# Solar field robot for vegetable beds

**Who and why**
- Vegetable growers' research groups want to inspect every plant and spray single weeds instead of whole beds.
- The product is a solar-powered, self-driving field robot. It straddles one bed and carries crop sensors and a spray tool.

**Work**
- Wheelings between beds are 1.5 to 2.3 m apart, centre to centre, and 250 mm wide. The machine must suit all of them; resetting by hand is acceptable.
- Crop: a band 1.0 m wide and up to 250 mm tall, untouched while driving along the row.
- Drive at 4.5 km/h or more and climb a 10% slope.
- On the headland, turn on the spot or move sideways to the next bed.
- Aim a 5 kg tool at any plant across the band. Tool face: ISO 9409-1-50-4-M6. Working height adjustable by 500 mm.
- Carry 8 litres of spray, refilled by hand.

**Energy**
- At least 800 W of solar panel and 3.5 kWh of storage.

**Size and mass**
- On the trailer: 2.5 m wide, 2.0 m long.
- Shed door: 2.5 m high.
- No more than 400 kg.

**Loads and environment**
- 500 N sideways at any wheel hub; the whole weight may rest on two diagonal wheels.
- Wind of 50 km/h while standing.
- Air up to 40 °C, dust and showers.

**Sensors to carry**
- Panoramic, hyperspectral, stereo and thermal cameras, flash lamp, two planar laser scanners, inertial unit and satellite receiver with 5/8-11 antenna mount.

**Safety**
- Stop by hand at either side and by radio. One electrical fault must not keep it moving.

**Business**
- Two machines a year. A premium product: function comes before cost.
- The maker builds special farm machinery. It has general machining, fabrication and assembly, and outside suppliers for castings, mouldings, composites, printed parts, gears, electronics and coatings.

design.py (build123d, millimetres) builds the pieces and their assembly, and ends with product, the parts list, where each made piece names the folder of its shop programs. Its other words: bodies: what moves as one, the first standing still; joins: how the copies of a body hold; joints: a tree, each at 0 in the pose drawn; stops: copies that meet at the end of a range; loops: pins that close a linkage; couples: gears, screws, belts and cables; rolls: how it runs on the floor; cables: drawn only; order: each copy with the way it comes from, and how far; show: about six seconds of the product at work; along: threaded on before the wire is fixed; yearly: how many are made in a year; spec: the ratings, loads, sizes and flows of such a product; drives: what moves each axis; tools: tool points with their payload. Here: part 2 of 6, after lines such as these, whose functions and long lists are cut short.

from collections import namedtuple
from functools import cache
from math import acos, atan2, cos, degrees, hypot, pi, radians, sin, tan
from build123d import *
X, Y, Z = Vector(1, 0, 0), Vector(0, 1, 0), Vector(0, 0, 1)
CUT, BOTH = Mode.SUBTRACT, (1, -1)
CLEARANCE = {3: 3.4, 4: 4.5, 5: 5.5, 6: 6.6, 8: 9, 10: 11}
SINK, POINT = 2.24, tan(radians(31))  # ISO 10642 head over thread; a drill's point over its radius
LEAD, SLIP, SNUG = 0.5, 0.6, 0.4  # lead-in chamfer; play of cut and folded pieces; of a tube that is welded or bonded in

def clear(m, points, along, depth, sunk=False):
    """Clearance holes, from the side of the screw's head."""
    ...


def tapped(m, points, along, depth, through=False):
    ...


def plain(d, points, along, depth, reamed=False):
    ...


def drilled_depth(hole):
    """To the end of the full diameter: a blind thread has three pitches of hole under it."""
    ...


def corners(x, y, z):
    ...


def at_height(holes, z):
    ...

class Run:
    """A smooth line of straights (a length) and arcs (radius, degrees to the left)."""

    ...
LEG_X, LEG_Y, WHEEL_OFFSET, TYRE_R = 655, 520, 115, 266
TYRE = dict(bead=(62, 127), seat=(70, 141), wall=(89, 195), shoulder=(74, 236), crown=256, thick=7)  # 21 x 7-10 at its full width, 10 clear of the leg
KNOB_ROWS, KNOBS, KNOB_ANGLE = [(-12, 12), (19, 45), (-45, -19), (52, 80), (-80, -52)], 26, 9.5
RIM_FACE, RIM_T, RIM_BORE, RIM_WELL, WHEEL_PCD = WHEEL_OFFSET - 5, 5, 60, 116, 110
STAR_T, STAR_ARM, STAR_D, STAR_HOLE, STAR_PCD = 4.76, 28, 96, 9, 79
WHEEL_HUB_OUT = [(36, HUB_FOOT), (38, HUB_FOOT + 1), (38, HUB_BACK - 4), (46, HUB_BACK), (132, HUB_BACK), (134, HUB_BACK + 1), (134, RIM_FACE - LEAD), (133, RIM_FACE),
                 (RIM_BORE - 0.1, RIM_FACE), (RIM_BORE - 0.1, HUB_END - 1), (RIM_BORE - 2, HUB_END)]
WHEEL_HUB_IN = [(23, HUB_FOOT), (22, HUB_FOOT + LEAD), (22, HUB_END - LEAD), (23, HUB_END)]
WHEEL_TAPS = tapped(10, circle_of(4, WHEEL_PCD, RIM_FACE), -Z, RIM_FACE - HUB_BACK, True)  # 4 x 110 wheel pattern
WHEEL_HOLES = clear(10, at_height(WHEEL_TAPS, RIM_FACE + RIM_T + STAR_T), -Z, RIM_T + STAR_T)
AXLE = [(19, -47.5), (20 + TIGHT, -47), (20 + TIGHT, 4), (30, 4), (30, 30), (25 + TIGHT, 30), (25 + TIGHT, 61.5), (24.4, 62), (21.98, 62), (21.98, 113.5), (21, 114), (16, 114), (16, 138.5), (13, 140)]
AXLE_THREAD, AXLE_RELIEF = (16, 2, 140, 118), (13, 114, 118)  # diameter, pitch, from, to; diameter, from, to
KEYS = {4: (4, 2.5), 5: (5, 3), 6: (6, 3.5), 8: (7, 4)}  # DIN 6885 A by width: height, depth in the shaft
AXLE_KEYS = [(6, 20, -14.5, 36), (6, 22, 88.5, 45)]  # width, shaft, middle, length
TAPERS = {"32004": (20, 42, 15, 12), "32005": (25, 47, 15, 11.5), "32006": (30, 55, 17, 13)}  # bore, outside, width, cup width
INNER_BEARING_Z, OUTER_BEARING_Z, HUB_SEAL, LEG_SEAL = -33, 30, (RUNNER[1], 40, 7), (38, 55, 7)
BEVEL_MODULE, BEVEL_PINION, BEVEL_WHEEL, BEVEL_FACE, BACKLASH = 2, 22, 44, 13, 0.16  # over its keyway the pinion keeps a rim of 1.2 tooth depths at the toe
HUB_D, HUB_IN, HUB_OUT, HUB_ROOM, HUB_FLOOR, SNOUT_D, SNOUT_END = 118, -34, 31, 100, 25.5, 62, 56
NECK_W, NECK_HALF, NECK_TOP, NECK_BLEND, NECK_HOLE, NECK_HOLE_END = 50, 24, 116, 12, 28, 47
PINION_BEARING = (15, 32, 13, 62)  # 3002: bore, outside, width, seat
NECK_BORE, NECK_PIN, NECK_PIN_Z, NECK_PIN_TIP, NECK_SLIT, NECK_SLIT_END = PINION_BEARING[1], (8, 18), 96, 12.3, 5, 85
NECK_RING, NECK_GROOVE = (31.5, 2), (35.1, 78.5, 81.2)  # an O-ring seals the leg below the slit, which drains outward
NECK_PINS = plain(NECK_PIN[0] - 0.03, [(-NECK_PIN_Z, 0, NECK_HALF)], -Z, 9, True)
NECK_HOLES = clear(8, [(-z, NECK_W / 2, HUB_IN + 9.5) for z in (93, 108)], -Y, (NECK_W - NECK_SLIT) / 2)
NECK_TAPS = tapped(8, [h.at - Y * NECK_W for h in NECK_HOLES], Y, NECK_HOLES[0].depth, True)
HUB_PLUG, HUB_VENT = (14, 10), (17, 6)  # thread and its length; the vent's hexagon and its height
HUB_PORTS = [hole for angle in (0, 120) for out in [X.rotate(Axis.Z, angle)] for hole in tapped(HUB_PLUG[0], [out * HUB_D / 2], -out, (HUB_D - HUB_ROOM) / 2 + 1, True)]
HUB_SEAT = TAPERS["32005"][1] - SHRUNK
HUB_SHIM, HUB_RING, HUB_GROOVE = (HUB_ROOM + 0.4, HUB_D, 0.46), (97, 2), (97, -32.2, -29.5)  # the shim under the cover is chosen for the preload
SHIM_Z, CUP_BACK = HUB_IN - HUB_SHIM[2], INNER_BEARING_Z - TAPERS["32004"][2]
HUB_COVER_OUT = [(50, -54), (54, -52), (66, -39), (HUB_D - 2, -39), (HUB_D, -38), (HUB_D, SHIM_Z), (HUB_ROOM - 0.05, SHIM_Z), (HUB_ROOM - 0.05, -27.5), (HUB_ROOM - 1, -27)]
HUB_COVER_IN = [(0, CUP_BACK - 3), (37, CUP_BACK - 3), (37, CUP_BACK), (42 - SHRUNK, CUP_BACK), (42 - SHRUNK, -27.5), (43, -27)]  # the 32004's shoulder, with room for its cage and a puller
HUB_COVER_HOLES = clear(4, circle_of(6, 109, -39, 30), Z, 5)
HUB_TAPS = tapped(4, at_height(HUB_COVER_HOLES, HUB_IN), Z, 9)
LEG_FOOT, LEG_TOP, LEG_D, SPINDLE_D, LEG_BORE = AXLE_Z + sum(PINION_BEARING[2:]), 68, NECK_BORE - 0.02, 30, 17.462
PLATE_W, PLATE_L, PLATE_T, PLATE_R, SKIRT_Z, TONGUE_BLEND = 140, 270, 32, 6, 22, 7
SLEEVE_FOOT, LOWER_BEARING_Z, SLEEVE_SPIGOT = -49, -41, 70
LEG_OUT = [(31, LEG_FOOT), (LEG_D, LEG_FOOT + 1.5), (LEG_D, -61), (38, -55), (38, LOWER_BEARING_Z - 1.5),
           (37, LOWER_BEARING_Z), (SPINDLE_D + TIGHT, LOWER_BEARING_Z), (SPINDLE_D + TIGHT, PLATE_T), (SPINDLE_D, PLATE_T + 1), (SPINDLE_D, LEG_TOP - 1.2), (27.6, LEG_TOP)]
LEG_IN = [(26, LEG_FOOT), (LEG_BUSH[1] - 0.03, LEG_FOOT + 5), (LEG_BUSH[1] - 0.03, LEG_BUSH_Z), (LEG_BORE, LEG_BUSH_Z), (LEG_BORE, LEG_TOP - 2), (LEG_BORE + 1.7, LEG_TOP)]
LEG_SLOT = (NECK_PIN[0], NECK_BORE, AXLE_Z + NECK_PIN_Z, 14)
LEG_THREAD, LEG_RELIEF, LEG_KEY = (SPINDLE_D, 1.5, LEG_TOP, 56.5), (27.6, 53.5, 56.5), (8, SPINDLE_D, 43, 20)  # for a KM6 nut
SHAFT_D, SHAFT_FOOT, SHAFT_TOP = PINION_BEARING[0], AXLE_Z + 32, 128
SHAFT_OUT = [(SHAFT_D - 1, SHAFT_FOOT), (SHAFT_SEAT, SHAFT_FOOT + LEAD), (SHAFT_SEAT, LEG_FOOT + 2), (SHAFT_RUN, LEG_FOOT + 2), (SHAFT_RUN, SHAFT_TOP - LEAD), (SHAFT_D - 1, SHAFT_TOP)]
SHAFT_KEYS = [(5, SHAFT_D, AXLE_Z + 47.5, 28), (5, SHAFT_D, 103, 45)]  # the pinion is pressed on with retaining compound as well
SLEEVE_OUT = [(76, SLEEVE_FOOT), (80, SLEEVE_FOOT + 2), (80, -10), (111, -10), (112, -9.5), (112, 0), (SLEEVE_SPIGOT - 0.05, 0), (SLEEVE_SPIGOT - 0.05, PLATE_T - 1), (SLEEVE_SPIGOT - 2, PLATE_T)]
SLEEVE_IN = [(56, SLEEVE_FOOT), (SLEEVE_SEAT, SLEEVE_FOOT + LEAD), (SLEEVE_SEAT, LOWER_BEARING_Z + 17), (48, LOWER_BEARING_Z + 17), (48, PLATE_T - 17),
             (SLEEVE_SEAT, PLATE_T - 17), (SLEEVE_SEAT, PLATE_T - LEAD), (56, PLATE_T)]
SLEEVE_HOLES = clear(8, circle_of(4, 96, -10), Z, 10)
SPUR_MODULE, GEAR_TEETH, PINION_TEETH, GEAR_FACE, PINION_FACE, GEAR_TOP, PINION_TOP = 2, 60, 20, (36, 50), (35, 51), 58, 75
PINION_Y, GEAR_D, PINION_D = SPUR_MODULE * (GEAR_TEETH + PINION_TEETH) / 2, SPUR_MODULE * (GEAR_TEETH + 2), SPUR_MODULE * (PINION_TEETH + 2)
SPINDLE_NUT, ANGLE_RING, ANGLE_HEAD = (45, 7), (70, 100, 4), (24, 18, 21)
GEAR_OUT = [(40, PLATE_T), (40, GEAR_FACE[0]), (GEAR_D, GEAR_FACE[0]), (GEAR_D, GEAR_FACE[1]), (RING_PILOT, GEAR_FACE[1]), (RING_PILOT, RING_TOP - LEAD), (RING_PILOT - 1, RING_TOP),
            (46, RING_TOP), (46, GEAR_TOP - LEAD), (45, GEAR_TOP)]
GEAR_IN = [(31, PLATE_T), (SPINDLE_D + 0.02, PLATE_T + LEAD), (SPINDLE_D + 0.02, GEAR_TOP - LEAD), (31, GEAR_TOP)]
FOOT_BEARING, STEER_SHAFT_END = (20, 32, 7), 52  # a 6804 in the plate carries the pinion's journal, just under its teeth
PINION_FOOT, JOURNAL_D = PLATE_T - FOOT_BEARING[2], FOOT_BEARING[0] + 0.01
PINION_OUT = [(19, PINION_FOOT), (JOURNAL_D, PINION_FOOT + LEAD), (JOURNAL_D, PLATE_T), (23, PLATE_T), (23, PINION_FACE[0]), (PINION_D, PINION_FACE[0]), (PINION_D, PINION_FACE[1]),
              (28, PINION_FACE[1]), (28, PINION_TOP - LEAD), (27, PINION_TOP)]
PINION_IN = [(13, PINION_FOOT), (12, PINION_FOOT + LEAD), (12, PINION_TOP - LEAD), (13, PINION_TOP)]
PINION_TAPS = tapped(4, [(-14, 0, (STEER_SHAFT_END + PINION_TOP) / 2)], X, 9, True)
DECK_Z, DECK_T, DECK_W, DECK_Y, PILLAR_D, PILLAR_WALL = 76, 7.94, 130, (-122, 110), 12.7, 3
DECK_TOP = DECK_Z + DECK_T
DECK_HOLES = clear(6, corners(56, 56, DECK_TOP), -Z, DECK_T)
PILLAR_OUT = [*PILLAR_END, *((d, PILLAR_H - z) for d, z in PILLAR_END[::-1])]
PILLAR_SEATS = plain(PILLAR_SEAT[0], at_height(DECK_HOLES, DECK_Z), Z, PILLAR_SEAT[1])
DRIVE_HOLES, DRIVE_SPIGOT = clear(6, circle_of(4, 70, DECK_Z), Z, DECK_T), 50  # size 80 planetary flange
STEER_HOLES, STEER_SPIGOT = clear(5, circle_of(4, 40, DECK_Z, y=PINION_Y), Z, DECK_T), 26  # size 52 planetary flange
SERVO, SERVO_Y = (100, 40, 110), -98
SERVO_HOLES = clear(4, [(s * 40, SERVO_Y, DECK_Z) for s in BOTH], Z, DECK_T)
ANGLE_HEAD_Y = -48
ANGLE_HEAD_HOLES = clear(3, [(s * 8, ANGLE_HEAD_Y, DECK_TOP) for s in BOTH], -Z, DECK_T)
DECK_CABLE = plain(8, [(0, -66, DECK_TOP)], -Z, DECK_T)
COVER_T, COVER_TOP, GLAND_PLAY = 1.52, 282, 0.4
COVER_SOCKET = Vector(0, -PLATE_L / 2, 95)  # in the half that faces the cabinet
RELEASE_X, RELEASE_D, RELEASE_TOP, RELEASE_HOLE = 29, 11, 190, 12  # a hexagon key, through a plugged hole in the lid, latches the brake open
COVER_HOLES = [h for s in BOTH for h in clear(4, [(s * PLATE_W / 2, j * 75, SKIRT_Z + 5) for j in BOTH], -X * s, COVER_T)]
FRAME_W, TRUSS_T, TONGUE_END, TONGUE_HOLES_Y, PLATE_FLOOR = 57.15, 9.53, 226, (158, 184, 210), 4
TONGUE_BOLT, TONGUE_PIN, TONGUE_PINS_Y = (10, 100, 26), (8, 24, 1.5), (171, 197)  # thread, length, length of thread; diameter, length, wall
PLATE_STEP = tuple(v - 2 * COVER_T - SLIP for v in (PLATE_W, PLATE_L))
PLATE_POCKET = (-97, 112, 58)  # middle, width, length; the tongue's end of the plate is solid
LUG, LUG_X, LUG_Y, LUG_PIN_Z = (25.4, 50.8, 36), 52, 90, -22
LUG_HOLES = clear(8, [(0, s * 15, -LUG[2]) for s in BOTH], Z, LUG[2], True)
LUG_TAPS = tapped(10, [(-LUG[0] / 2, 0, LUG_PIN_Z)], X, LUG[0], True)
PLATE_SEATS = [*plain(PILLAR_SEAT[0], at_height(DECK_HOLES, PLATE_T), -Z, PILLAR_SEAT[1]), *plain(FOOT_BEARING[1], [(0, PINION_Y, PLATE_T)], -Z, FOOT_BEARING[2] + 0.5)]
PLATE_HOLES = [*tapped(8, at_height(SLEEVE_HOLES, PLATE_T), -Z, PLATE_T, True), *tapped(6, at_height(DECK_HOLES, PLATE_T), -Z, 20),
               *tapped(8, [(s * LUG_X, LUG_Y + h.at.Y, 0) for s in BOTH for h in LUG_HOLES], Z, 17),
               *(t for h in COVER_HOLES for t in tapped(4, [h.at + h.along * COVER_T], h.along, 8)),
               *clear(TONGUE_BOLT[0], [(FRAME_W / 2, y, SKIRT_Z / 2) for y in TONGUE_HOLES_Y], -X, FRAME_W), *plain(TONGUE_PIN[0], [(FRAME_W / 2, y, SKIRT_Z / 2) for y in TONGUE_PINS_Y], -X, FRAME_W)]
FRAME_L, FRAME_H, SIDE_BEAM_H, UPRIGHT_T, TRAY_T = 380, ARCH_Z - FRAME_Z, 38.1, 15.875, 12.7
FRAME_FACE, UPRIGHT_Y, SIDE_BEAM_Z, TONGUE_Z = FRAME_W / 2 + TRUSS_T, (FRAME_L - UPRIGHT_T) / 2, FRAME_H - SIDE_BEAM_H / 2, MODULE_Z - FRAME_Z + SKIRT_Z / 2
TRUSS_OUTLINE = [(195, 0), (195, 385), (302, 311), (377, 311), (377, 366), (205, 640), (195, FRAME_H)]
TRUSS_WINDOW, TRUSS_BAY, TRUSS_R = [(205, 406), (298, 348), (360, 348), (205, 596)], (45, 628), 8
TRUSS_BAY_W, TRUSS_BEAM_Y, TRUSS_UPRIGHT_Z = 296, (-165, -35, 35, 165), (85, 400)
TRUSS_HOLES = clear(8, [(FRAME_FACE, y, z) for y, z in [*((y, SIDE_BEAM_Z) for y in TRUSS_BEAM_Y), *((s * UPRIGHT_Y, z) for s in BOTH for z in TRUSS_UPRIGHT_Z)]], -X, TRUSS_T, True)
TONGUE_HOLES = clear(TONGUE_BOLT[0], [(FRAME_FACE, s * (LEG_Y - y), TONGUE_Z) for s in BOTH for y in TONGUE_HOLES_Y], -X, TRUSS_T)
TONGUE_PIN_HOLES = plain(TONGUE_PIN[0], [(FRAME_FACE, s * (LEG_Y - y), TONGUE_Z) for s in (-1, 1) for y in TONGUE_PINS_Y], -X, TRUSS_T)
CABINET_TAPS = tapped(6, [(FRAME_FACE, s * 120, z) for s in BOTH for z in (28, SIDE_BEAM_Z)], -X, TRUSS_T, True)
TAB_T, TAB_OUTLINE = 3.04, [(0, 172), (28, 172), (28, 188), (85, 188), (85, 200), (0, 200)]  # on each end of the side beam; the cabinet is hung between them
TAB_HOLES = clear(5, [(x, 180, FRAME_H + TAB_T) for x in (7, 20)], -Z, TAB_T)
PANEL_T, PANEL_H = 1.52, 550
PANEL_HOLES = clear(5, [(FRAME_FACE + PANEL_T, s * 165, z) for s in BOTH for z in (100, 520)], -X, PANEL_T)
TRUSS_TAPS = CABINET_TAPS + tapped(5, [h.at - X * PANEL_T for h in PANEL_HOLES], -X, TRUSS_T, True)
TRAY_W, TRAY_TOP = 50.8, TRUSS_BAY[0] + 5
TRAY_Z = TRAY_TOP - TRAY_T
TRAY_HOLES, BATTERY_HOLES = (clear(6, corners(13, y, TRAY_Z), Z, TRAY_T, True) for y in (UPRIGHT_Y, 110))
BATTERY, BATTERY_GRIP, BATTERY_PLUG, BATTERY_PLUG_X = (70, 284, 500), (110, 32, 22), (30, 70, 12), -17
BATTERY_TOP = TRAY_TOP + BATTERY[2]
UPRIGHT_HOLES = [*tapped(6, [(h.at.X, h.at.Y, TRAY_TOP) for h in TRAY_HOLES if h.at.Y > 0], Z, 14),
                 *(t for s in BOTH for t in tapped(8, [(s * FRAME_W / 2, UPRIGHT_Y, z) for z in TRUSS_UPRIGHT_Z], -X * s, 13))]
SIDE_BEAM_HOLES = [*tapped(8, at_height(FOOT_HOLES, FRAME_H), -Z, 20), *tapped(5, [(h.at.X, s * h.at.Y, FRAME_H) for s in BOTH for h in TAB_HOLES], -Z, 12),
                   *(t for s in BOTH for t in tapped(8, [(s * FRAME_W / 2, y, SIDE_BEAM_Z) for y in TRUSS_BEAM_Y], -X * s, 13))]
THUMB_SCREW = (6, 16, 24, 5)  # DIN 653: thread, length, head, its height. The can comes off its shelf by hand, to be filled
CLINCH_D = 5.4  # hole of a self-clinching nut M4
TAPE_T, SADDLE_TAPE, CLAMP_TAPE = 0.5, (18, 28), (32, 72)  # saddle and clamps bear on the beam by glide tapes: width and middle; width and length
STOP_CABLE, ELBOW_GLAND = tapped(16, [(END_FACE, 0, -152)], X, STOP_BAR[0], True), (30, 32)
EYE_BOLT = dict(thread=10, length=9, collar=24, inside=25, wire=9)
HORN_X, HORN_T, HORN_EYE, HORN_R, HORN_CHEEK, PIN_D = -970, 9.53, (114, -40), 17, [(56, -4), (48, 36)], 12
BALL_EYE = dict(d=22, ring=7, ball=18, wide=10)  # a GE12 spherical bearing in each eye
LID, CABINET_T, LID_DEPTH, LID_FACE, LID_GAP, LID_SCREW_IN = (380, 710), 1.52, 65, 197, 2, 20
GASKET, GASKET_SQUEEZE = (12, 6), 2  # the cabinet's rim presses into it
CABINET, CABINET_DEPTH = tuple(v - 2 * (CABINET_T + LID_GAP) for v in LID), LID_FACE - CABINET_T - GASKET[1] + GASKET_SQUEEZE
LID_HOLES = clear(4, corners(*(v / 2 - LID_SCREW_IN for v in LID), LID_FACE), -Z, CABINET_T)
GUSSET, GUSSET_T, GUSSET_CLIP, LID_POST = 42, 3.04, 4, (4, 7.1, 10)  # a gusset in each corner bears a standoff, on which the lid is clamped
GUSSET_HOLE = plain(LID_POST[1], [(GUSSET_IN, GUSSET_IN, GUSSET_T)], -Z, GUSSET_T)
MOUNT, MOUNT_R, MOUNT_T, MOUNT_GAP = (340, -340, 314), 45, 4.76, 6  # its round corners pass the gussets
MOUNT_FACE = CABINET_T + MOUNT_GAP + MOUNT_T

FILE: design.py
MOUNT_HOLES = clear(6, [(t.at.Y, t.at.Z - LID[1] / 2, MOUNT_FACE) for t in CABINET_TAPS], -Z, MOUNT_T)
# The battery's two cores pass glands. Every other cable ends in a plug, and each kind of circuit has a size and coding of its own, so that no plug enters another's socket.
# The modules' are on the end walls, the rest on the back, in one row under the side beam and one above it, where they hang in drip loops
Connector = namedtuple("Connector", "thread shell tail grams kind")
CONNECTORS = {
    "module": Connector(25, 28, 19, 130, "M23 hybrid, 250 V, two contacts of 30 A, earth and screened signal pairs, coding 1"),
    "arm": Connector(25, 26, 16, 120, "M23 power, 250 V, four contacts of 30 A and four for the bus, coding 3"),
    "link": Connector(25, 30, 16, 130, "M27 signal, 50 V, 28 contacts of 8 A with screened pairs"),
    "conduit": Connector(25, 32, 22, 60, "bayonet, 50 V, three contacts of 10 A, with a gland for conduit 16"),
    "firewire": Connector(25, 29, 12, 50, "bayonet, FireWire 800 with its 12 V"),
    "wing": Connector(20, 25, 16, 60, "bayonet, 250 V DC, four contacts of 16 A and six signal contacts, touch-proof in both halves"),
    "stop": Connector(16, 18.5, 12, 45, "M16, 60 V, 12 contacts of 3 A"),
    "pump": Connector(16, 20, 11, 40, "M12 T-coded, 63 V 12 A"),
    "mast": Connector(16, 17, 14, 40, "M12 Y-coded, Ethernet and 30 V 6 A"),
    "network": Connector(16, 16, 14, 40, "M12 X-coded, gigabit Ethernet"),
    "trigger": Connector(16, 12, 8, 20, "M8 A-coded, 30 V, four contacts"),
    "radio": Connector(16, 21, 10, 50, "coaxial, type N, 50 ohm")}
Way = namedtuple("Way", "at out thread")
GLANDS = [Way(Vector(s * 19, 242, 0), -Z, 16) for s in BOTH]
MODULE_PORTS = [Way(Vector(s * CABINET[0] / 2, 55, 26), X * s, CONNECTORS["module"].thread) for s in (-1, 1)]
PORT_ROWS, PORT_X = (235, 333), (50, 84, 126, 156)
BACK_PORTS = {  # x, row: its circuit in the right and in the left cabinet
    (-PORT_X[2], 0): ("arm", "link"), (-PORT_X[1], 0): (None, "conduit"), (-PORT_X[0], 0): (None, "trigger"), (PORT_X[0], 0): ("pump", "mast"), (PORT_X[1], 0): (None, "network"),
    (PORT_X[2], 0): ("link", "firewire"), (-PORT_X[3], 1): ("wing", "wing"), (PORT_X[2], 1): (None, "radio"), (PORT_X[3], 1): ("stop", "stop")}
BACK_WAYS = [Way(Vector(x, PORT_ROWS[row], 0), -Z, CONNECTORS[left].thread) for (x, row), (_, left) in BACK_PORTS.items()]
PORTS = [{names[k]: port for port, names in zip(BACK_WAYS, BACK_PORTS.values()) if names[k]} for k in (0, 1)]
CABINET_WAYS, PORT_WINDOW = [*GLANDS, *MODULE_PORTS, *BACK_WAYS], (296, 60, PORT_ROWS[0])
SOCKET_THREAD, PLUG_END = 10, 60
# In one end wall, behind the motor cover and 600 or more above the soil: the charging socket, the isolator, and a fan that blows 45 m3/h of filtered air in,
# so that 145 W warm it by under 10 K. The air leaves downward, by two outlets with twice the fan's free area
FITTINGS = {"Filter fan": (92, 92, 45, 12), "Isolator": (64, 64, 62, 5), "Charge socket": (36, 36, 35, 4), "Air outlet": (92, 92, 14, 8)}  # opening, depth inside, flange
FITTING_PLACES = {**{name: [Location(Plane((CABINET[0] / 2, y, z), x_dir=ears, z_dir=X))] for name, y, z, ears in (("Filter fan", 147, 68, Z), ("Isolator", 46, 88, Y), ("Charge socket", -28, 88, Z))},
                  "Air outlet": [Location(Plane((s * 62, -CABINET[1] / 2, 68), x_dir=X, z_dir=-Y)) for s in BOTH]}
FITTING_EAR, FITTING_T = 14, 3
FITTING_HOLES = {name: clear(4, [(s * (w + FITTING_EAR) / 2, 0, FITTING_T) for s in BOTH], -Z, FITTING_T) for name, (w, *_) in FITTINGS.items()}
FITTING_SEATS = [seat for name, places in FITTING_PLACES.items() for place in places
                 for seat in plain(CLINCH_D, [(place * Pos(p)).position for p in at_height(FITTING_HOLES[name], 0)], -Plane(place).z_dir, CABINET_T)]
EAR_T, EAR, SOCKETS = 3, 12, (16, 14, 36)  # socket strip: how far it stands out, from, to
UNITS = {  # middle x, y; width, height, depth
    "Arm controller": (-83, -65, 150, 451, 168), "Computer": (-83, -160, 150, 260, 85), "Network switch": (-83, 60, 110, 120, 45), "Terminal rail": (0, 294, 190, 36, 46),
    "Main fuse": (42, -282, 44, 76, 40), "Contactor": (118, -282, 58, 76, 68), "Converter": (55, -183, 70, 70, 95), "Safety relay": (135, -176, 22.5, 100, 120),
    "Charge tracker": (89, -48, 110, 120, 65), "Relay module": (62, 62, 80, 30, 70), "Radio stop": (66, 110, 90, 100, 45)}
UNIT_HOLES = {name: clear(4, [(x + s * (w + EAR) / 2, y + j * s * h / 4, MOUNT_FACE + EAR_T) for s in BOTH for j in BOTH[:1 + (h > 200)]], -Z, EAR_T) for name, (x, y, w, h, _) in UNITS.items()}
BOARD, BOARD_AT, STANDOFF_D, STANDOFF_L = (100, 80, 2), (66, 150), 4.2, 15
BOARD_LIFT = STANDOFF_L - MOUNT_T
BOARD_HOLES = plain(3.2, corners(BOARD[0] / 2 - 5, BOARD[1] / 2 - 5, BOARD[2]), -Z, BOARD[2])
BOARD_TERMINALS = [(-29, -32), (-8, -32), (24, -32), (28, 32), (-18, 32)]  # supply, safety relay, commands, pump, contactors and lamps
STANDOFF_POINTS = [(BOARD_AT[0] + h.at.X, BOARD_AT[1] + h.at.Y, MOUNT_FACE) for h in BOARD_HOLES]
MOUNT_DRILLED = [*tapped(4, sorted({(h.at.X, h.at.Y, MOUNT_FACE) for holes in UNIT_HOLES.values() for h in holes}), -Z, MOUNT_T, True), *plain(STANDOFF_D, STANDOFF_POINTS, -Z, MOUNT_T)]


# ================================================================ features that many pieces share
def half_section(points):
    with BuildSketch(Plane.XZ) as section:
        with BuildLine():
            Polyline([(d / 2, z) for d, z in points], close=True)
        make_face()
    return section.sketch


def turned(outside, inside=None, mode=Mode.ADD, at=Location()):
    """A body of revolution from its outer line and its bore, both from the lower end up."""
    bore = list(inside or [(0, outside[0][1]), (0, outside[-1][1])])
    if bore[0][1] > outside[0][1] and bore[0][0] == 0:
        bore.insert(0, (0, outside[0][1]))
    revolve(at * half_section([*outside, *bore[::-1]]), Axis(at.position, Plane(at).z_dir), mode=mode)


def ring(bore, d, z0, z1, mode=Mode.ADD):
    turned([(d, z0), (d, z1)], [(bore, z0), (bore, z1)], mode)


def rod(d, start, way, length, mode=Mode.ADD):
    with Locations(Plane(Vector(start), z_dir=way)):
        Cylinder(d / 2, length, align=(Align.CENTER, Align.CENTER, Align.MIN), mode=mode)


def prism(w, h, z0, z1, r=0, at=(0, 0), mode=Mode.ADD, plane=Plane.XY):
    """A rectangle with corner radius r, drawn on the plane and run from z0 to z1."""
    with BuildSketch(plane.offset(z0)) as outline:
        with Locations(at):
            RectangleRounded(w, h, r) if r else Rectangle(w, h)
    extrude(outline.sketch, z1 - z0, mode=mode)


def drill(holes):
    """Threads stand at their major diameter; a blind one ends in its core hole and the drill's point."""
    tools = []
    for h in holes:
        mouth, end = h.thread or h.d, drilled_depth(h)
        line = [(h.sink, 0), (h.d, (h.sink - h.d) / 2)] if h.sink else [(mouth, 0)]
        line += [(mouth, h.depth), (0, h.depth)] if h.through else [(mouth, h.depth), (h.d, h.depth), (h.d, end), (0, end + h.d / 2 * POINT)]
        tools.append(Plane(h.at, z_dir=h.along) * Solid.revolve(Face(Wire.make_polygon([(d / 2, 0, z) for d, z in [(0, 0), *line]])), 360, Axis.Z))
    for tool in tools:
        add(tool, mode=CUT)


def relief(d, z0, z1):
    ring(d, d + 10, z0, z1, CUT)


def key_plane(width, shaft, z):
    """The floor of a keyseat on the +x side of a shaft."""
    return Plane((round(shaft) / 2 - KEYS[width][1], 0, z), x_dir=Z, z_dir=X)


def keyseat(width, shaft, z, length, mode=CUT):
    with BuildSketch(key_plane(width, shaft, z)) as seat:
        SlotOverall(length, width)
    extrude(seat.sketch, KEYS[width][0], mode=mode)


def keyway_top(width, bore):
    return bore / 2 + KEYS[width][0] - KEYS[width][1] + 0.3


def keyway(width, bore, z0, z1):
    prism(keyway_top(width, bore), width, z0, z1, at=(keyway_top(width, bore) / 2, 0), mode=CUT)


def flank(module, teeth, backlash, top=1):
    """An involute tooth gap, from the root out: (radius, half the gap's angle)."""
    pitch, involute = module * teeth / 2, lambda a: tan(a) - a
    base, root = pitch * cos(radians(20)), pitch - 1.25 * module
    half = lambda r: (pi * module / 2 + backlash) / 2 / pitch - involute(radians(20)) + involute(acos(min(base / r, 1)))
    low = max(base, root + 0.3 * module)
    return [(root, half(root) - 0.2 * module / root), *((r, half(r)) for r in (low, pitch, pitch + top * module))]


def spur_teeth(teeth, z0, z1):
    """A tooth stands on +x."""
    points = [Vector(r * cos(a), r * sin(a)) for r, a in flank(SPUR_MODULE, teeth, BACKLASH, 1.3)]
    other = [Vector(p.X, -p.Y) for p in points]
    gap = Face(Wire([*(e for p in (points, other) for e in (Edge.make_line(*p[:2]), Edge.make_three_point_arc(*p[1:]))), *(Edge.make_line(points[i], other[i]) for i in (0, -1))]))
    add([Solid.extrude(Pos(0, 0, z0) * Rot(0, 0, 360 * (i + 0.5) / teeth) * gap, Z * (z1 - z0)) for i in range(teeth)], mode=CUT)


def bevel_gear(teeth, mate, hub, bore, phase):
    """A straight bevel gear with its apex at the origin; hub: the line from its back to its front."""
    cone, reach = atan2(teeth, mate), BEVEL_MODULE * hypot(teeth, mate) / 2
    out, up, toe = Vector(sin(cone), 0, cos(cone)), Vector(cos(cone), 0, -sin(cone)), 1 - BEVEL_FACE / reach
    rim = [(out * reach + up * h * BEVEL_MODULE) * k for h, k in ((-1.8, toe), (1, toe), (1, 1), (-2.2, 1))]
    revolve(half_section([*((2 * p.X, p.Z) for p in rim), *hub]), Axis.Z)
    spur = teeth / cos(cone)
    side = [(r * cos(a) - BEVEL_MODULE * spur / 2, r * sin(a)) for r, a in flank(BEVEL_MODULE, spur, 1.5 * BACKLASH, 1.3)]
    heel = [out * reach + up * h + Y * w for h, w in [*side, *((h, -w) for h, w in side[::-1])]]
    gap = Solid.make_loft([Wire.make_polygon([p * k for p in heel]) for k in (toe - 0.03, 1.03)], ruled=True)
    add([Rot(0, 0, 180 + 360 * (i + phase) / teeth) * gap for i in range(teeth)], mode=CUT)
    keyway(5 if bore < 17 else 6, bore, hub[-1][1] - 10, PINION_BEARING[3])


def channel(width, height, t, r):
    """The section of a U folded from sheet; r is the inside radius."""
    leg = height - r - t
    return Run((-width / 2, height), -90, leg, (r + t, 90), width - 2 * (r + t), (r + t, 90), leg).band(t, 0)


def tray(length, width, height, t, end_height=None, at=Location()):
    """A sheet with four flanges folded up, inside radius t; the corner seams are drawn as they are before welding"""
    for plane, span, other, high in ((Plane.XZ, length, width, end_height or height), (Plane.YZ, width, length, height)):
        extrude(at * (plane * channel(span, high, t, t)), other / 2 - 2 * t, both=True)
        for s in BOTH:
            wall = Face.make_rect(t, high - 2 * t).moved(Pos(s * (span - t) / 2, high / 2 + t))
            extrude(at * (plane * wall), other / 2 - t - 0.15, both=True)


def box_section(size, wall, r, z0, z1, plane=Plane.XY, at=(0, 0)):
    prism(size, size, z0, z1, r, at, plane=plane)
    prism(size - 2 * wall, size - 2 * wall, z0, z1, max(r - wall, 0), at, CUT, plane)


def mirrored(points):
    return [*points, *((-u, v) for u, v in points[::-1])]


def rounded_outline(points, r, plane):
    with BuildSketch(plane) as outline:
        with BuildLine():
            Polyline(points, close=True)
        make_face()
        fillet(outline.vertices(), r)
    return outline.sketch


# ================================================================ standard parts
BUTTON = {4: (7.6, 2.2), 5: (9.5, 2.75), 6: (10.5, 3.3), 8: (14, 4.4)}
CAP = {3: 5.5, 4: 7, 5: 8.5, 6: 10, 8: 13, 10: 16}
CLIP = (9, 18.5, 1.1)  # DIN 6799
HEXAGON = {8: (13, 5.3), 10: (16, 6.4)}
NUTS = {"ISO4035 M8": (8, 13, 4), "ISO7040 M8": (8, 13, 9.2), "ISO7040 M10": (10, 16, 11.9), "ISO4035 M12": (12, 18, 6), "ISO7040 M16": (16, 24, 19.6), "ISO4035 M16x1.5": (16, 24, 8),
        "lock nut M20": (20, 24, 5), "lock nut M25": (25, 30, 5)}


def hexagon(across, z0, z1, mode=Mode.ADD):
    with BuildSketch(Plane.XY.offset(z0)) as flats:
        RegularPolygon(across / 2, 6, major_radius=False)
    extrude(flats.sketch, z1 - z0, mode=mode)


@cache
def make_screw(name):
    norm, size = name.split()
    m, length = map(int, size[1:].split("x"))
    shank = [(0.8 * m, -length), (m, 0.1 * m - length)]
    with BuildPart() as screw:
        if norm == "ISO4762":
            turned([*shank, (m, 0), (CAP[m], 0), (CAP[m], 0.9 * m), (0.9 * CAP[m], m)])
            hexagon(0.75 * m, 0.45 * m, m, CUT)
        elif norm == "ISO7380":
            d, high = BUTTON[m]
            turned([*shank, (m, 0), (d, 0), (d, 0.15 * high), (0.8 * d, 0.65 * high), (0.8 * m, high)])
            hexagon(0.6 * m, 0.4 * high, high, CUT)
        elif norm == "ISO10642":
            turned([*shank, (m, (1 - SINK) * m / 2), (SINK * m, 0)])
            hexagon(0.62 * m, -0.4 * m, 0, CUT)
        else:
            turned([*shank, (m, 0)])
            if norm == "ISO4017":
                hexagon(HEXAGON[m][0], 0, HEXAGON[m][1])
    return screw.part


def make_nut(name):
    m, across, high = NUTS[name]
    with BuildPart() as nut:
        hexagon(across, 0, high)
        rod(m, (0, 0, 0), Z, high, CUT)
    return nut.part


def make_ring(bore, d, length):
    """Washers, standoffs, dowels and plain rings."""
    with BuildPart() as part:
        ring(bore, d, 0, length)
    return part.part


def make_key(width, _shaft, _z, length):
    with BuildPart() as key:
        with BuildSketch():
            SlotOverall(length, width)
        extrude(amount=KEYS[width][0])
    return key.part


def make_gland():
    with BuildPart() as gland:
        turned([(16, -8), (16, 0), (15.2, 0), (15.2, 5.5), (21.2, 5.5), (21.2, 19), (15.2, 25)])
        hexagon(19, 0, 3.5)
        rod(10, (0, 0, -8), Z, 33, CUT)
    return gland.part


def make_elbow_gland():
    """The cable leaves along +x."""
    d, high = ELBOW_GLAND
    with BuildPart() as gland:
        turned([(16, -8), (16, 0), (d - 4, 0), (d, 4), (d, high - 8), (d - 12, high)])
        rod(18, (0, 0, high / 2 + 2), X, d / 2 + 8)
    return gland.part


def make_cable_socket(circuit):
    """A panel socket with the cable's plug locked on it."""
    size, shell, tail, *_ = CONNECTORS[circuit]
    with BuildPart() as socket:
        turned([(size, -SOCKET_THREAD), (size, 4), (shell - 4, 5), (shell - 4, 16), (shell, 17), (shell, 38), (shell - 3, 40), (shell - 3, PLUG_END - 6), (tail, PLUG_END)])
        hexagon(size + 5, 0, 4)
    return socket.part


def make_blanking_plug(size):
    with BuildPart() as plug:
        turned([(size, -SOCKET_THREAD), (size, 0), (size + 4, 0), (size + 4, 3), (size + 2, 4)])
    return plug.part


def make_spring_pin():
    """Its outer end lies on z = 0."""
    d, length, wall = TONGUE_PIN
    with BuildPart() as pin:
        turned([(d - 1, -length), (d, 2 - length), (d, 0)], [(d - 2 * wall, z) for z in (-length, 0)])
        prism(d, 0.5, -length, 0, at=(d / 2, 0), mode=CUT)
    return pin.part


def make_hub_plug(vent=False):
    size, length = HUB_PLUG
    with BuildPart() as plug:
        turned([(size - 2, -length), (size, 1 - length), (size, 0)])
        if vent:
            hexagon(HUB_VENT[0], 0, HUB_VENT[1] / 2)
            turned([(size + 2, HUB_VENT[1] / 2), (size + 2, HUB_VENT[1] - 1), (size, HUB_VENT[1])])
        else:
            hexagon(7, -5, 0, CUT)
    return plug.part


def make_lid_plug():
    """Its head lies on the lid."""
    with BuildPart() as plug:
        turned([(RELEASE_HOLE - 1, -COVER_T - 2), (RELEASE_HOLE + 0.4, -COVER_T - 1), (RELEASE_HOLE + 0.4, 0), (RELEASE_HOLE + 6, 0), (RELEASE_HOLE + 4, 1.5)])
    return plug.part


def make_eye_bolt():
    size, length, collar, inside, wire = EYE_BOLT.values()
    with BuildPart() as bolt:
        turned([(0.8 * size, -length), (size, 1 - length), (size, 0), (collar, 0), (collar, 4), (collar - 6, 9)])
        with Locations(Plane.XZ.shift_origin((0, 0, inside / 2 + wire + 1))):
            Torus((inside + wire) / 2, wire / 2)
    return bolt.part


def make_ball_eye(part):
    d, outer, ball, wide = BALL_EYE.values()
    with BuildPart() as bearing:
        if part == "ring":
            Cylinder(d / 2, outer)
            Sphere(ball / 2 + 0.02, mode=CUT)
        else:
            Sphere(ball / 2)
            Cylinder(ball, wide, mode=Mode.INTERSECT)
            Cylinder(PIN_D / 2, wide, mode=CUT)
    return bearing.part


def make_tape(length, width):
    with BuildPart() as tape:
        prism(length, width, 0, TAPE_T)
    return tape.part


def make_thumb_screw():
    m, length, head, high = THUMB_SCREW
    with BuildPart() as screw:
        turned([(0.8 * m, -length), (m, 0.1 * m - length), (m, 0), (head - 1, 0), (head, LEAD), (head, high - LEAD), (head - 1, high)])
    return screw.part


def make_grommet(hole, length, bore=0):
    """Its flange lies on the wall, and its sleeve passes it along z."""
    with BuildPart() as grommet:
        turned([(hole + 4, -2), (hole + 6, 0), (hole + 0.04, 0), (hole + 0.04, length)], [(bore or hole - 3, z) for z in (-2, length)])
    return grommet.part


def make_o_ring(bore, cord):
    with BuildPart() as o_ring:
        Torus((bore + cord) / 2, cord / 2)
    return o_ring.part


def make_clevis_pin(grip):
    """Its head bears on z = 0, and its clip lies just past the grip."""
    with BuildPart() as pin:
        turned([(PIN_D - 2, -grip - 5), (PIN_D - 0.05, -grip - 4), (PIN_D - 0.05, 0), (20, 0), (20, 3), (18, 4)])
        relief(CLIP[0], -grip - CLIP[2] - 0.05, -grip)
    return pin.part


def make_clip():
    """It is open toward +x."""
    with BuildPart() as clip:
        ring(*CLIP[:2], 0, CLIP[2])
        prism(CLIP[1], CLIP[0] - 1.4, 0, CLIP[2], at=(CLIP[1] / 2, 0), mode=CUT)
    return clip.part


def make_clinch_nut():
    with BuildPart() as nut:
        turned([(CLINCH_D, -0.9), (CLINCH_D, 0), (7.9, 0), (7.9, 2)], [(4, -0.9), (4, 2)])
    return nut.part


def make_taper(name, part):
    """A tapered roller bearing; z = 0 is the back of the cone, which is drawn with its rollers."""
    bore, d, width, cup = TAPERS[name]
    with BuildPart() as bearing:
        if part == "cone":
            turned([(d - 14, 0), (d - 14, 1), (d - 4.1, 2), (d - 4.1, width - cup), (d - 9.8, width - 0.6)], [(bore + 1, 0), (bore, LEAD), (bore, width - 0.6)])
        else:
            turned([(d, width - cup), (d, width - LEAD), (d - 1, width)], [(d - 4, width - cup), (d - 10, width)])
    return bearing.part


def make_pinion_bearing(part):
    """The inner ring is drawn with its two rows of balls."""
    bore, d, width, _ = PINION_BEARING
    race = lambda play: [(21 + 2 * play, 0), (21 + 2 * play, 2 - play), (27 + 2 * play, 2 - play), (27 + 2 * play, width - 2 + play), (21 + 2 * play, width - 2 + play), (21 + 2 * play, width)]
    with BuildPart() as bearing:
        turned(*((race(0), [(bore, 0), (bore, width)]) if part == "inner" else ([(d, 0), (d, width)], race(0.03))))
    return bearing.part


def make_foot_bearing(part):
    """The outer ring is drawn with its balls."""
    bore, d, width = FOOT_BEARING
    with BuildPart() as bearing:
        ring(*((bore, 23.8) if part == "inner" else (24.3, d)), 0, width)
    return bearing.part


def make_lip_seal(bore, d, width):
    with BuildPart() as seal:
        turned([(d, 0), (d, width)], [(bore + 2, 0), (bore, 1), (bore + 1.5, 2.5), (bore, 5), (bore + 4, 5), (bore + 5, 2), (d - 3, 2), (d - 3, width)])
    return seal.part


# ================================================================ wheel and hub
def make_tyre():
    t = TYRE
    with BuildPart() as tyre:
        with BuildSketch(Plane.XZ):
            with BuildLine():
                for inset in (0, t["thick"]):
                    shoulders = [(t["shoulder"][1] - inset, s * (t["shoulder"][0] - inset)) for s in BOTH]
                    ThreePointArc(shoulders[0], (t["crown"] - inset, 0), shoulders[1])
                    for s, shoulder in zip(BOTH, shoulders):
                        seat = (t["seat"][1], s * (t["seat"][0] - inset))
                        ThreePointArc(shoulder, (t["wall"][1], s * (t["wall"][0] - inset)), seat)
                        Polyline(seat, (t["bead"][1], seat[1]), (t["bead"][1], s * (t["bead"][0] + 4)))
            make_face()
        revolve(axis=Axis.Z)
        drop = (t["crown"] - t["shoulder"][1]) / t["shoulder"][0] ** 2
        knobs = []
        for row, (a, b) in enumerate(KNOB_ROWS):
            top = [(TYRE_R - drop * max(z * z - KNOB_ROWS[0][1] ** 2, 0) * 1.1, 0, z) for z in (a, b)]
            foot = [(t["crown"] - 3 - drop * z * z - 14 * (abs(z) > t["shoulder"][0]), 0, max(min(z, t["shoulder"][0] + 2), -t["shoulder"][0] - 2)) for z in (b, a)]
            if abs(a + b) > 100:
                foot.insert(1, (t["shoulder"][1] - 3, 0, (t["shoulder"][0] - 3) * (1 if a > 0 else -1)))
            knob = Solid.revolve(Face(Wire.make_polygon(top + foot)), KNOB_ANGLE, Axis.Z)
            knobs += [Rot(0, 0, 360 * (i + 0.5 * (row in (1, 2))) / KNOBS - KNOB_ANGLE / 2) * knob for i in range(KNOBS)]
        add(knobs)
    return tyre.part


def make_rim():
    half, bead, lip, face = TYRE["seat"][0], 2 * TYRE["bead"][1], 2 * TYRE["seat"][1] - 2, RIM_FACE - WHEEL_OFFSET
    side = [(bead - 6, half + 3), (lip, half + 4), (lip, half), (bead, half), (bead, 45), (2 * RIM_WELL, 25)]
    under = [(2 * RIM_WELL - 6, 27), (bead - 6, 47)]
    with BuildPart() as rim:
        revolve(half_section([*under, *side, *((d, -z) for d, z in [*side[::-1], *under[::-1]])]), Axis.Z)
        ring(RIM_BORE, 2 * RIM_WELL - 4, face, face + RIM_T)
        drill([h._replace(at=h.at - Z * WHEEL_OFFSET) for h in WHEEL_HOLES])
    return rim.part


def make_wheel_star():
    with BuildPart() as star:
        with BuildSketch(Plane.XY.offset(RIM_FACE + RIM_T)) as outline:
            Circle(STAR_D / 2)
            for angle in (45, -45):
                SlotCenterToCenter(WHEEL_PCD, STAR_ARM, rotation=angle)
            fillet([v for v in outline.vertices() if abs(hypot(v.X, v.Y) - STAR_D / 2) < 0.01 and abs(v.Y) > 1], 6)
            Circle(RIM_BORE / 2 + 0.5, mode=CUT)
            with PolarLocations(STAR_PCD / 2, 4):
                Circle(STAR_HOLE / 2, mode=CUT)
        extrude(amount=STAR_T)
        drill(WHEEL_HOLES)
    return star.part


def make_wheel_hub():
    with BuildPart() as hub:
        turned(WHEEL_HUB_OUT, WHEEL_HUB_IN)
        keyway(*AXLE_KEYS[1][:2], WHEEL_HUB_IN[0][1], WHEEL_HUB_IN[-1][1])
        drill(WHEEL_TAPS)
    return hub.part


def make_axle():
    with BuildPart() as axle:
        turned(AXLE)
        relief(*AXLE_RELIEF)
        for key in AXLE_KEYS:
            keyseat(*key)
    return axle.part


def make_crown_wheel():
    with BuildPart() as gear:
        bevel_gear(BEVEL_WHEEL, BEVEL_PINION, [(36, 26), (36, 31), (28, -INNER_BEARING_Z), (20, -INNER_BEARING_Z), (20, -4), (32, -4), (32, 18.5)], 20, 0)
        keyway(6, 20, -4, 10)
    return gear.part


def make_bevel_pinion():
    seat = PINION_BEARING[3]
    with BuildPart() as gear:
        bevel_gear(BEVEL_PINION, BEVEL_WHEEL, [(26, 46), (26, seat - 1), (20, seat - 1), (20, seat), (SHAFT_D, seat), (SHAFT_D, 33.5)], SHAFT_D, 0.5)
    return gear.part


def hub_outline():
    """The neck points to -x, which is up on the robot."""
    with BuildSketch(Plane.XY.offset(HUB_IN)) as outline:
        Circle(HUB_D / 2)
        Rectangle(NECK_TOP, NECK_W, align=(Align.MAX, Align.CENTER))
        fillet([v for v in outline.vertices() if -NECK_TOP + 1 < v.X < 0], NECK_BLEND)
    return outline.sketch


def neck_slit():
    with BuildSketch(Plane.XY.offset(HUB_IN), mode=Mode.PRIVATE) as slit:
        with Locations((-(NECK_TOP + NECK_SLIT + NECK_SLIT_END) / 2, 0)):
            SlotOverall(NECK_TOP + NECK_SLIT - NECK_SLIT_END, NECK_SLIT)
    return slit.sketch


def make_hub_housing():
    bearing_end, seat = OUTER_BEARING_Z + TAPERS["32005"][2], PINION_BEARING[3]
    with BuildPart() as housing:
        extrude(hub_outline(), HUB_OUT - HUB_IN)
        prism(NECK_TOP, HUB_D, NECK_HALF, HUB_OUT, at=(-(HUB_D + NECK_TOP) / 2 - 2, 0), mode=CUT)
        ring(0, SNOUT_D, HUB_OUT, SNOUT_END)
        turned([(HUB_ROOM + 2, HUB_IN), (HUB_ROOM, HUB_IN + 1), (HUB_ROOM, HUB_FLOOR), (HUB_SEAT, HUB_FLOOR), (HUB_SEAT, bearing_end),
                (HUB_SEAL[1], bearing_end), (HUB_SEAL[1], SNOUT_END - LEAD), (HUB_SEAL[1] + 1, SNOUT_END)], mode=CUT)
        turned([(NECK_HOLE, NECK_HOLE_END), (NECK_HOLE, seat), (NECK_BORE, seat), (NECK_BORE, NECK_TOP - LEAD), (NECK_BORE + 1, NECK_TOP)], mode=CUT, at=Rot(0, -90, 0))
        rod(NECK_GROOVE[0], (-NECK_GROOVE[1], 0, 0), -X, NECK_GROOVE[2] - NECK_GROOVE[1], CUT)
        extrude(neck_slit(), 1 - HUB_IN - NECK_BORE / 2, mode=CUT)
        drill(HUB_TAPS + NECK_PINS + NECK_HOLES + NECK_TAPS + HUB_PORTS)
    return housing.part


def make_hub_shim():
    with BuildPart() as shim:
        ring(*HUB_SHIM[:2], SHIM_Z, HUB_IN)
        drill(HUB_COVER_HOLES)
    return shim.part


def make_hub_cover():
    with BuildPart() as cover:
        turned(HUB_COVER_OUT, HUB_COVER_IN)
        relief(*HUB_GROOVE)
        drill(HUB_COVER_HOLES)
    return cover.part


# ================================================================ leg and module
def make_leg():
    with BuildPart() as leg:
        turned(LEG_OUT, LEG_IN)
        relief(*LEG_RELIEF)
        keyseat(*LEG_KEY)
        keyseat(*LEG_SLOT)
    return leg.part


def make_drive_shaft():
    with BuildPart() as shaft:
        turned(SHAFT_OUT)
        for key in SHAFT_KEYS:
            keyseat(*key)
    return shaft.part


def make_steering_sleeve():
    with BuildPart() as sleeve:
        turned(SLEEVE_OUT, SLEEVE_IN)
        drill(SLEEVE_HOLES)
    return sleeve.part


def make_steering_gear():
    with BuildPart() as gear:
        turned(GEAR_OUT, GEAR_IN)
        keyway(*LEG_KEY[:2], PLATE_T, GEAR_TOP)
        spur_teeth(GEAR_TEETH, *GEAR_FACE)
    return gear.part


def make_steering_pinion():
    with BuildPart() as pinion:
        turned(PINION_OUT, PINION_IN)
        keyway(4, 12, PINION_FOOT, PINION_TOP)
        spur_teeth(PINION_TEETH, *PINION_FACE)
        drill(PINION_TAPS)
    return pinion.part

def make_spindle_nut():
    with BuildPart() as nut:
        ring(SPINDLE_D, SPINDLE_NUT[0], 0, SPINDLE_NUT[1])
        with PolarLocations(SPINDLE_NUT[0] / 2, 4):
            Box(4, 5, 3 * SPINDLE_NUT[1], mode=CUT)
    return nut.part


def plate_outline():
    with BuildSketch() as outline:
        RectangleRounded(PLATE_W, PLATE_L, PLATE_R)
        Rectangle(FRAME_W, TONGUE_END, align=(Align.CENTER, Align.MIN))
        fillet([v for v in outline.vertices() if abs(v.Y - PLATE_L / 2) < 0.01 and abs(v.X) < FRAME_W / 2 + 0.01], TONGUE_BLEND)
    return outline.sketch


def make_module_plate():
    with BuildPart() as plate:
        extrude(plate_outline(), SKIRT_Z)
        prism(*PLATE_STEP, SKIRT_Z, PLATE_T, PLATE_R)
        turned([(SLEEVE_SPIGOT + 1, 0), (SLEEVE_SPIGOT, LEAD), (SLEEVE_SPIGOT, PLATE_T)], mode=CUT)
        prism(*PLATE_POCKET[1:], PLATE_FLOOR, PLATE_T, 10, (0, PLATE_POCKET[0]), CUT)
        drill(PLATE_HOLES + PLATE_SEATS)
    return plate.part


def make_strut_lug():
    with BuildPart() as lug:
        prism(*LUG[:2], -LUG[2], 0)
        drill(LUG_HOLES + LUG_TAPS)
    return lug.part


def make_motor_deck():
    with BuildPart() as deck:
        prism(DECK_W, DECK_Y[1] - DECK_Y[0], DECK_Z, DECK_TOP, 12, (0, sum(DECK_Y) / 2))
        drill(DECK_HOLES + DRIVE_HOLES + STEER_HOLES + SERVO_HOLES + ANGLE_HEAD_HOLES + DECK_CABLE + DECK_SEATS + PILLAR_SEATS)
    return deck.part


def make_deck_pillar():
    with BuildPart() as pillar:
        turned(PILLAR_OUT, [(CLEARANCE[6], PILLAR_OUT[i][1]) for i in (0, -1)])
    return pillar.part


def make_cover_half():
    with BuildPart() as cover:
        extrude(Pos(0, -PLATE_L / 2, SKIRT_Z) * channel(PLATE_W, PLATE_L / 2, COVER_T, PLATE_R - COVER_T), COVER_TOP - COVER_T - SKIRT_Z, dir=Z)
        drill([h for h in COVER_HOLES if h.at.Y < 0])
    return cover.part


def make_cover_back():
    with BuildPart() as cover:
        add(make_cover_half())
        drill(plain(CONNECTORS["module"].thread + GLAND_PLAY, [COVER_SOCKET], Y, COVER_T))
    return cover.part


def make_cover_lid():
    with BuildPart() as lid:
        prism(PLATE_W, PLATE_L, 0, COVER_T, PLATE_R)
        rod(RELEASE_HOLE, (RELEASE_X, 0, 0), Z, COVER_T, CUT)
    return lid.part


# Gearmotors stand on z = 0, their output downward; outside line, then bore.
DRIVE_UNIT = {
    "reducer": ([(DRIVE_SPIGOT - 0.05, -3), (DRIVE_SPIGOT - 0.05, 0), (80, 0), (80, 70), (86, 72), (86, 80)], [(30.1, -3), (30.1, 30), (64, 30), (64, 72), (16, 72), (16, 80)]),
    "carrier": ([(30, -5), (30, 30.5), (62, 30.5), (62, 70)], [(SHAFT_D, -5), (SHAFT_D, 46), (0, 46), (0, 50), (14.2, 50), (14.2, 70)]),
    "stator": ([(86, 80), (86, 88), (82, 88), (82, 142), (86, 142), (86, 150)], [(14.1, 80), (14.1, 88), (45, 88), (45, 142), (14.1, 142), (14.1, 150)]),
    "rotor": ([(14, 52), (14, 90), (44, 90), (44, 140), (14, 140), (14, 160), (56, 160), (56, 164), (8, 164), (8, 186)], None),
    "brake": ([(72, 150), (72, 175)], [(15, 150), (15, 159.7), (58, 159.7), (58, 164.3), (9, 164.3), (9, 175)]),
    "encoder": ([(44, 175), (44, 189)], [(8.2, 175), (8.2, 187), (0, 187), (0, 189)])}
STEER_UNIT = {
    "reducer": ([(STEER_SPIGOT - 0.05, -3), (STEER_SPIGOT - 0.05, 0), (52, 0), (52, 78)], [(12.1, -3), (12.1, 20), (42, 20), (42, 72), (8, 72), (8, 78)]),
    "carrier": ([(11, STEER_SHAFT_END - DECK_TOP), (11.98, STEER_SHAFT_END - DECK_TOP + LEAD), (11.98, 20.5), (40, 20.5), (40, 70)], [(0, STEER_SHAFT_END - DECK_TOP), (0, 58), (6.2, 58), (6.2, 70)]),
    "stator": ([(40, 78), (40, 149)], [(6.1, 78), (6.1, 84), (29, 84), (29, 143), (6.1, 143), (6.1, 149)]),
    "rotor": ([(6, 60), (6, 86), (28, 86), (28, 141), (6, 141), (6, 162)], None),
    "encoder": ([(36, 149), (36, 167)], [(6.2, 149), (6.2, 164), (0, 164), (0, 167)])}
DRIVE_TAPS = tapped(6, at_height(DRIVE_HOLES, 0), Z, 13)
STEER_TAPS = tapped(5, [(h.at.X, h.at.Y - PINION_Y, 0) for h in STEER_HOLES], Z, 10)
SERVO_TAPS = tapped(4, at_height(SERVO_HOLES, 0), Z, 10)
ANGLE_HEAD_TAPS = tapped(3, at_height(ANGLE_HEAD_HOLES, 0), -Z, 9)
DECK_SEATS = plain(DRIVE_SPIGOT, [(0, 0, DECK_Z)], Z, DECK_T) + plain(STEER_SPIGOT, [(0, PINION_Y, DECK_Z)], Z, DECK_T)


def make_drive(part):
    with BuildPart() as piece:
        turned(*DRIVE_UNIT[part])
        if part == "reducer":
            drill(DRIVE_TAPS)
        if part == "carrier":
            keyway(5, SHAFT_D, -5, 46)
        if part == "brake":
            top = DRIVE_UNIT[part][0][-1][1]
            rod(RELEASE_D, (RELEASE_X, 0, top), Z, RELEASE_TOP - top)
            with BuildSketch(Plane.XY.offset(RELEASE_TOP)), Locations((RELEASE_X, 0)):
                RegularPolygon(3, 6, major_radius=False)
            extrude(amount=-6, mode=CUT)
    return piece.part


def make_steer(part):
    with BuildPart() as piece:
        turned(*STEER_UNIT[part])
        if part == "reducer":
            drill(STEER_TAPS)
        if part == "carrier":
            keyseat(4, 12, PINION_TAPS[0].at.Z - DECK_TOP, 20, Mode.ADD)
    return piece.part


def make_servo_drive():
    with BuildPart() as servo:
        prism(*SERVO[:2], 0, SERVO[2], 2, (0, SERVO_Y))
        with Locations((0, SERVO_Y - SERVO[1] / 2, SERVO[2] / 2)), GridLocations(10, 0, 9, 1):
            Box(6, 16, SERVO[2] - 30, mode=CUT)
        with Locations((0, SERVO_Y + 6, SERVO[2])), GridLocations(16, 0, 6, 1):
            Box(12, 14, 16)
        drill(SERVO_TAPS)
    return servo.part


def make_angle_head():
    with BuildPart() as head:
        prism(*ANGLE_HEAD[:2], -ANGLE_HEAD[2], 0, 2, (0, ANGLE_HEAD_Y))
        drill(ANGLE_HEAD_TAPS)
    return head.part


# ================================================================ side frame and cabinet
def make_side_truss():
    plane = Plane.YZ.offset(FRAME_W / 2)
    with BuildPart() as truss:
        extrude(rounded_outline(mirrored(TRUSS_OUTLINE), TRUSS_R / 2, plane), TRUSS_T, dir=X)
        for s in BOTH:
            extrude(rounded_outline([(s * y, z) for y, z in TRUSS_WINDOW], TRUSS_R, plane), TRUSS_T, dir=X, mode=CUT)
        prism(TRUSS_BAY_W, TRUSS_BAY[1] - TRUSS_BAY[0], 0, TRUSS_T, 2 * TRUSS_R, (0, sum(TRUSS_BAY) / 2), CUT, plane)
        drill(TRUSS_HOLES + TONGUE_HOLES + TONGUE_PIN_HOLES + TRUSS_TAPS)
    return truss.part


def make_side_beam():
    with BuildPart() as beam:
        prism(FRAME_W, FRAME_L, FRAME_H - SIDE_BEAM_H, FRAME_H)
        drill(SIDE_BEAM_HOLES)
    return beam.part


def make_cabinet_tab():
    with BuildPart() as tab:
        extrude(rounded_outline(TAB_OUTLINE, 3, Plane.XY.offset(FRAME_H)), TAB_T, dir=Z)
        drill(TAB_HOLES)
    return tab.part


def make_upright():
    with BuildPart() as upright:
        prism(FRAME_W, UPRIGHT_T, TRAY_TOP, FRAME_H - SIDE_BEAM_H, at=(0, UPRIGHT_Y))
        drill(UPRIGHT_HOLES)
    return upright.part


def make_battery_tray():
    with BuildPart() as bar:
        prism(TRAY_W, FRAME_L, TRAY_Z, TRAY_TOP)
        drill(TRAY_HOLES + BATTERY_HOLES)
    return bar.part


def make_battery_panel():
    with BuildPart() as panel:
        prism(FRAME_L, PANEL_H, FRAME_FACE, FRAME_FACE + PANEL_T, 4, (0, PANEL_H / 2), plane=Plane.YZ)
        drill(PANEL_HOLES)
    return panel.part


BATTERY_TAPS = tapped(6, at_height(BATTERY_HOLES, TRAY_TOP), Z, 15)


def make_battery():
    with BuildPart() as battery:
        prism(*BATTERY[:2], TRAY_TOP, BATTERY_TOP, 4)
        prism(*BATTERY_PLUG[:2], BATTERY_TOP, BATTERY_TOP + BATTERY_PLUG[2], 4, (BATTERY_PLUG_X, 0))
        for s in BOTH:
            prism(*BATTERY_GRIP[:2], -BATTERY[0] / 2, BATTERY_GRIP[2] - BATTERY[0] / 2, 10, (s * BATTERY[1] / 4, BATTERY_TOP - 110), CUT, Plane.YZ)
        drill(BATTERY_TAPS)
    return battery.part


def make_cabinet():
    with BuildPart() as cabinet:
        tray(*CABINET, CABINET_DEPTH, CABINET_T)
        for name, places in FITTING_PLACES.items():
            for place in places:
                prism(*FITTINGS[name][:2], -CABINET_T, 0, 3, mode=CUT, plane=Plane(place))
        drill([*clear(6, at_height(MOUNT_HOLES, 0), Z, CABINET_T), *FITTING_SEATS, *(h for at, out, size in CABINET_WAYS for h in plain(size + GLAND_PLAY, [at], -out, CABINET_T))])
    return cabinet.part


def make_cabinet_gusset():
    with BuildPart() as gusset:
        with BuildSketch():
            Polygon((GUSSET_CLIP, 0), (GUSSET, 0), (GUSSET, GUSSET_CLIP), (GUSSET_CLIP, GUSSET), (0, GUSSET), (0, GUSSET_CLIP), align=None)
        extrude(amount=GUSSET_T)
        drill(GUSSET_HOLE)
    return gusset.part


def make_fitting(name):
    """A bought unit whose flange seals on the cabinet's wall; z points out of the cabinet."""
    w, h, inside, flange = FITTINGS[name]
    with BuildPart() as fitting:
        prism(w - SLIP, h - SLIP, -inside, 0, 3)
        prism(w + 2 * FITTING_EAR, h + 10, 0, FITTING_T, 4)
        prism(w + 4, h + 10, 0, flange, 3)
        if name == "Isolator":
            rod(56, (0, 0, flange), Z, 8)
            prism(64, 14, flange + 8, flange + 28, 6)
        elif name == "Charge socket":
            turned([(36, flange), (36, 20), (30, 24)])
        else:
            with GridLocations(0, 8, 1, h // 8):
                Box(w - 8, 5, 2 * (inside + flange), mode=CUT)
        drill(FITTING_HOLES[name])
    return fitting.part


def make_cabinet_lid():
    with BuildPart() as lid:
        tray(*LID, LID_DEPTH, CABINET_T, at=Pos(0, 0, LID_FACE) * Rot(180, 0, 0))
        drill(LID_HOLES)
    return lid.part


def make_lid_gasket():
    length, width = (v - 2 * CABINET_T - 1 for v in LID)
    with BuildPart() as gasket:
        prism(length, width, -GASKET[1], 0, 2)
        prism(length - 2 * GASKET[0], width - 2 * GASKET[0], -GASKET[1], 0, 2, mode=CUT)
    return gasket.part
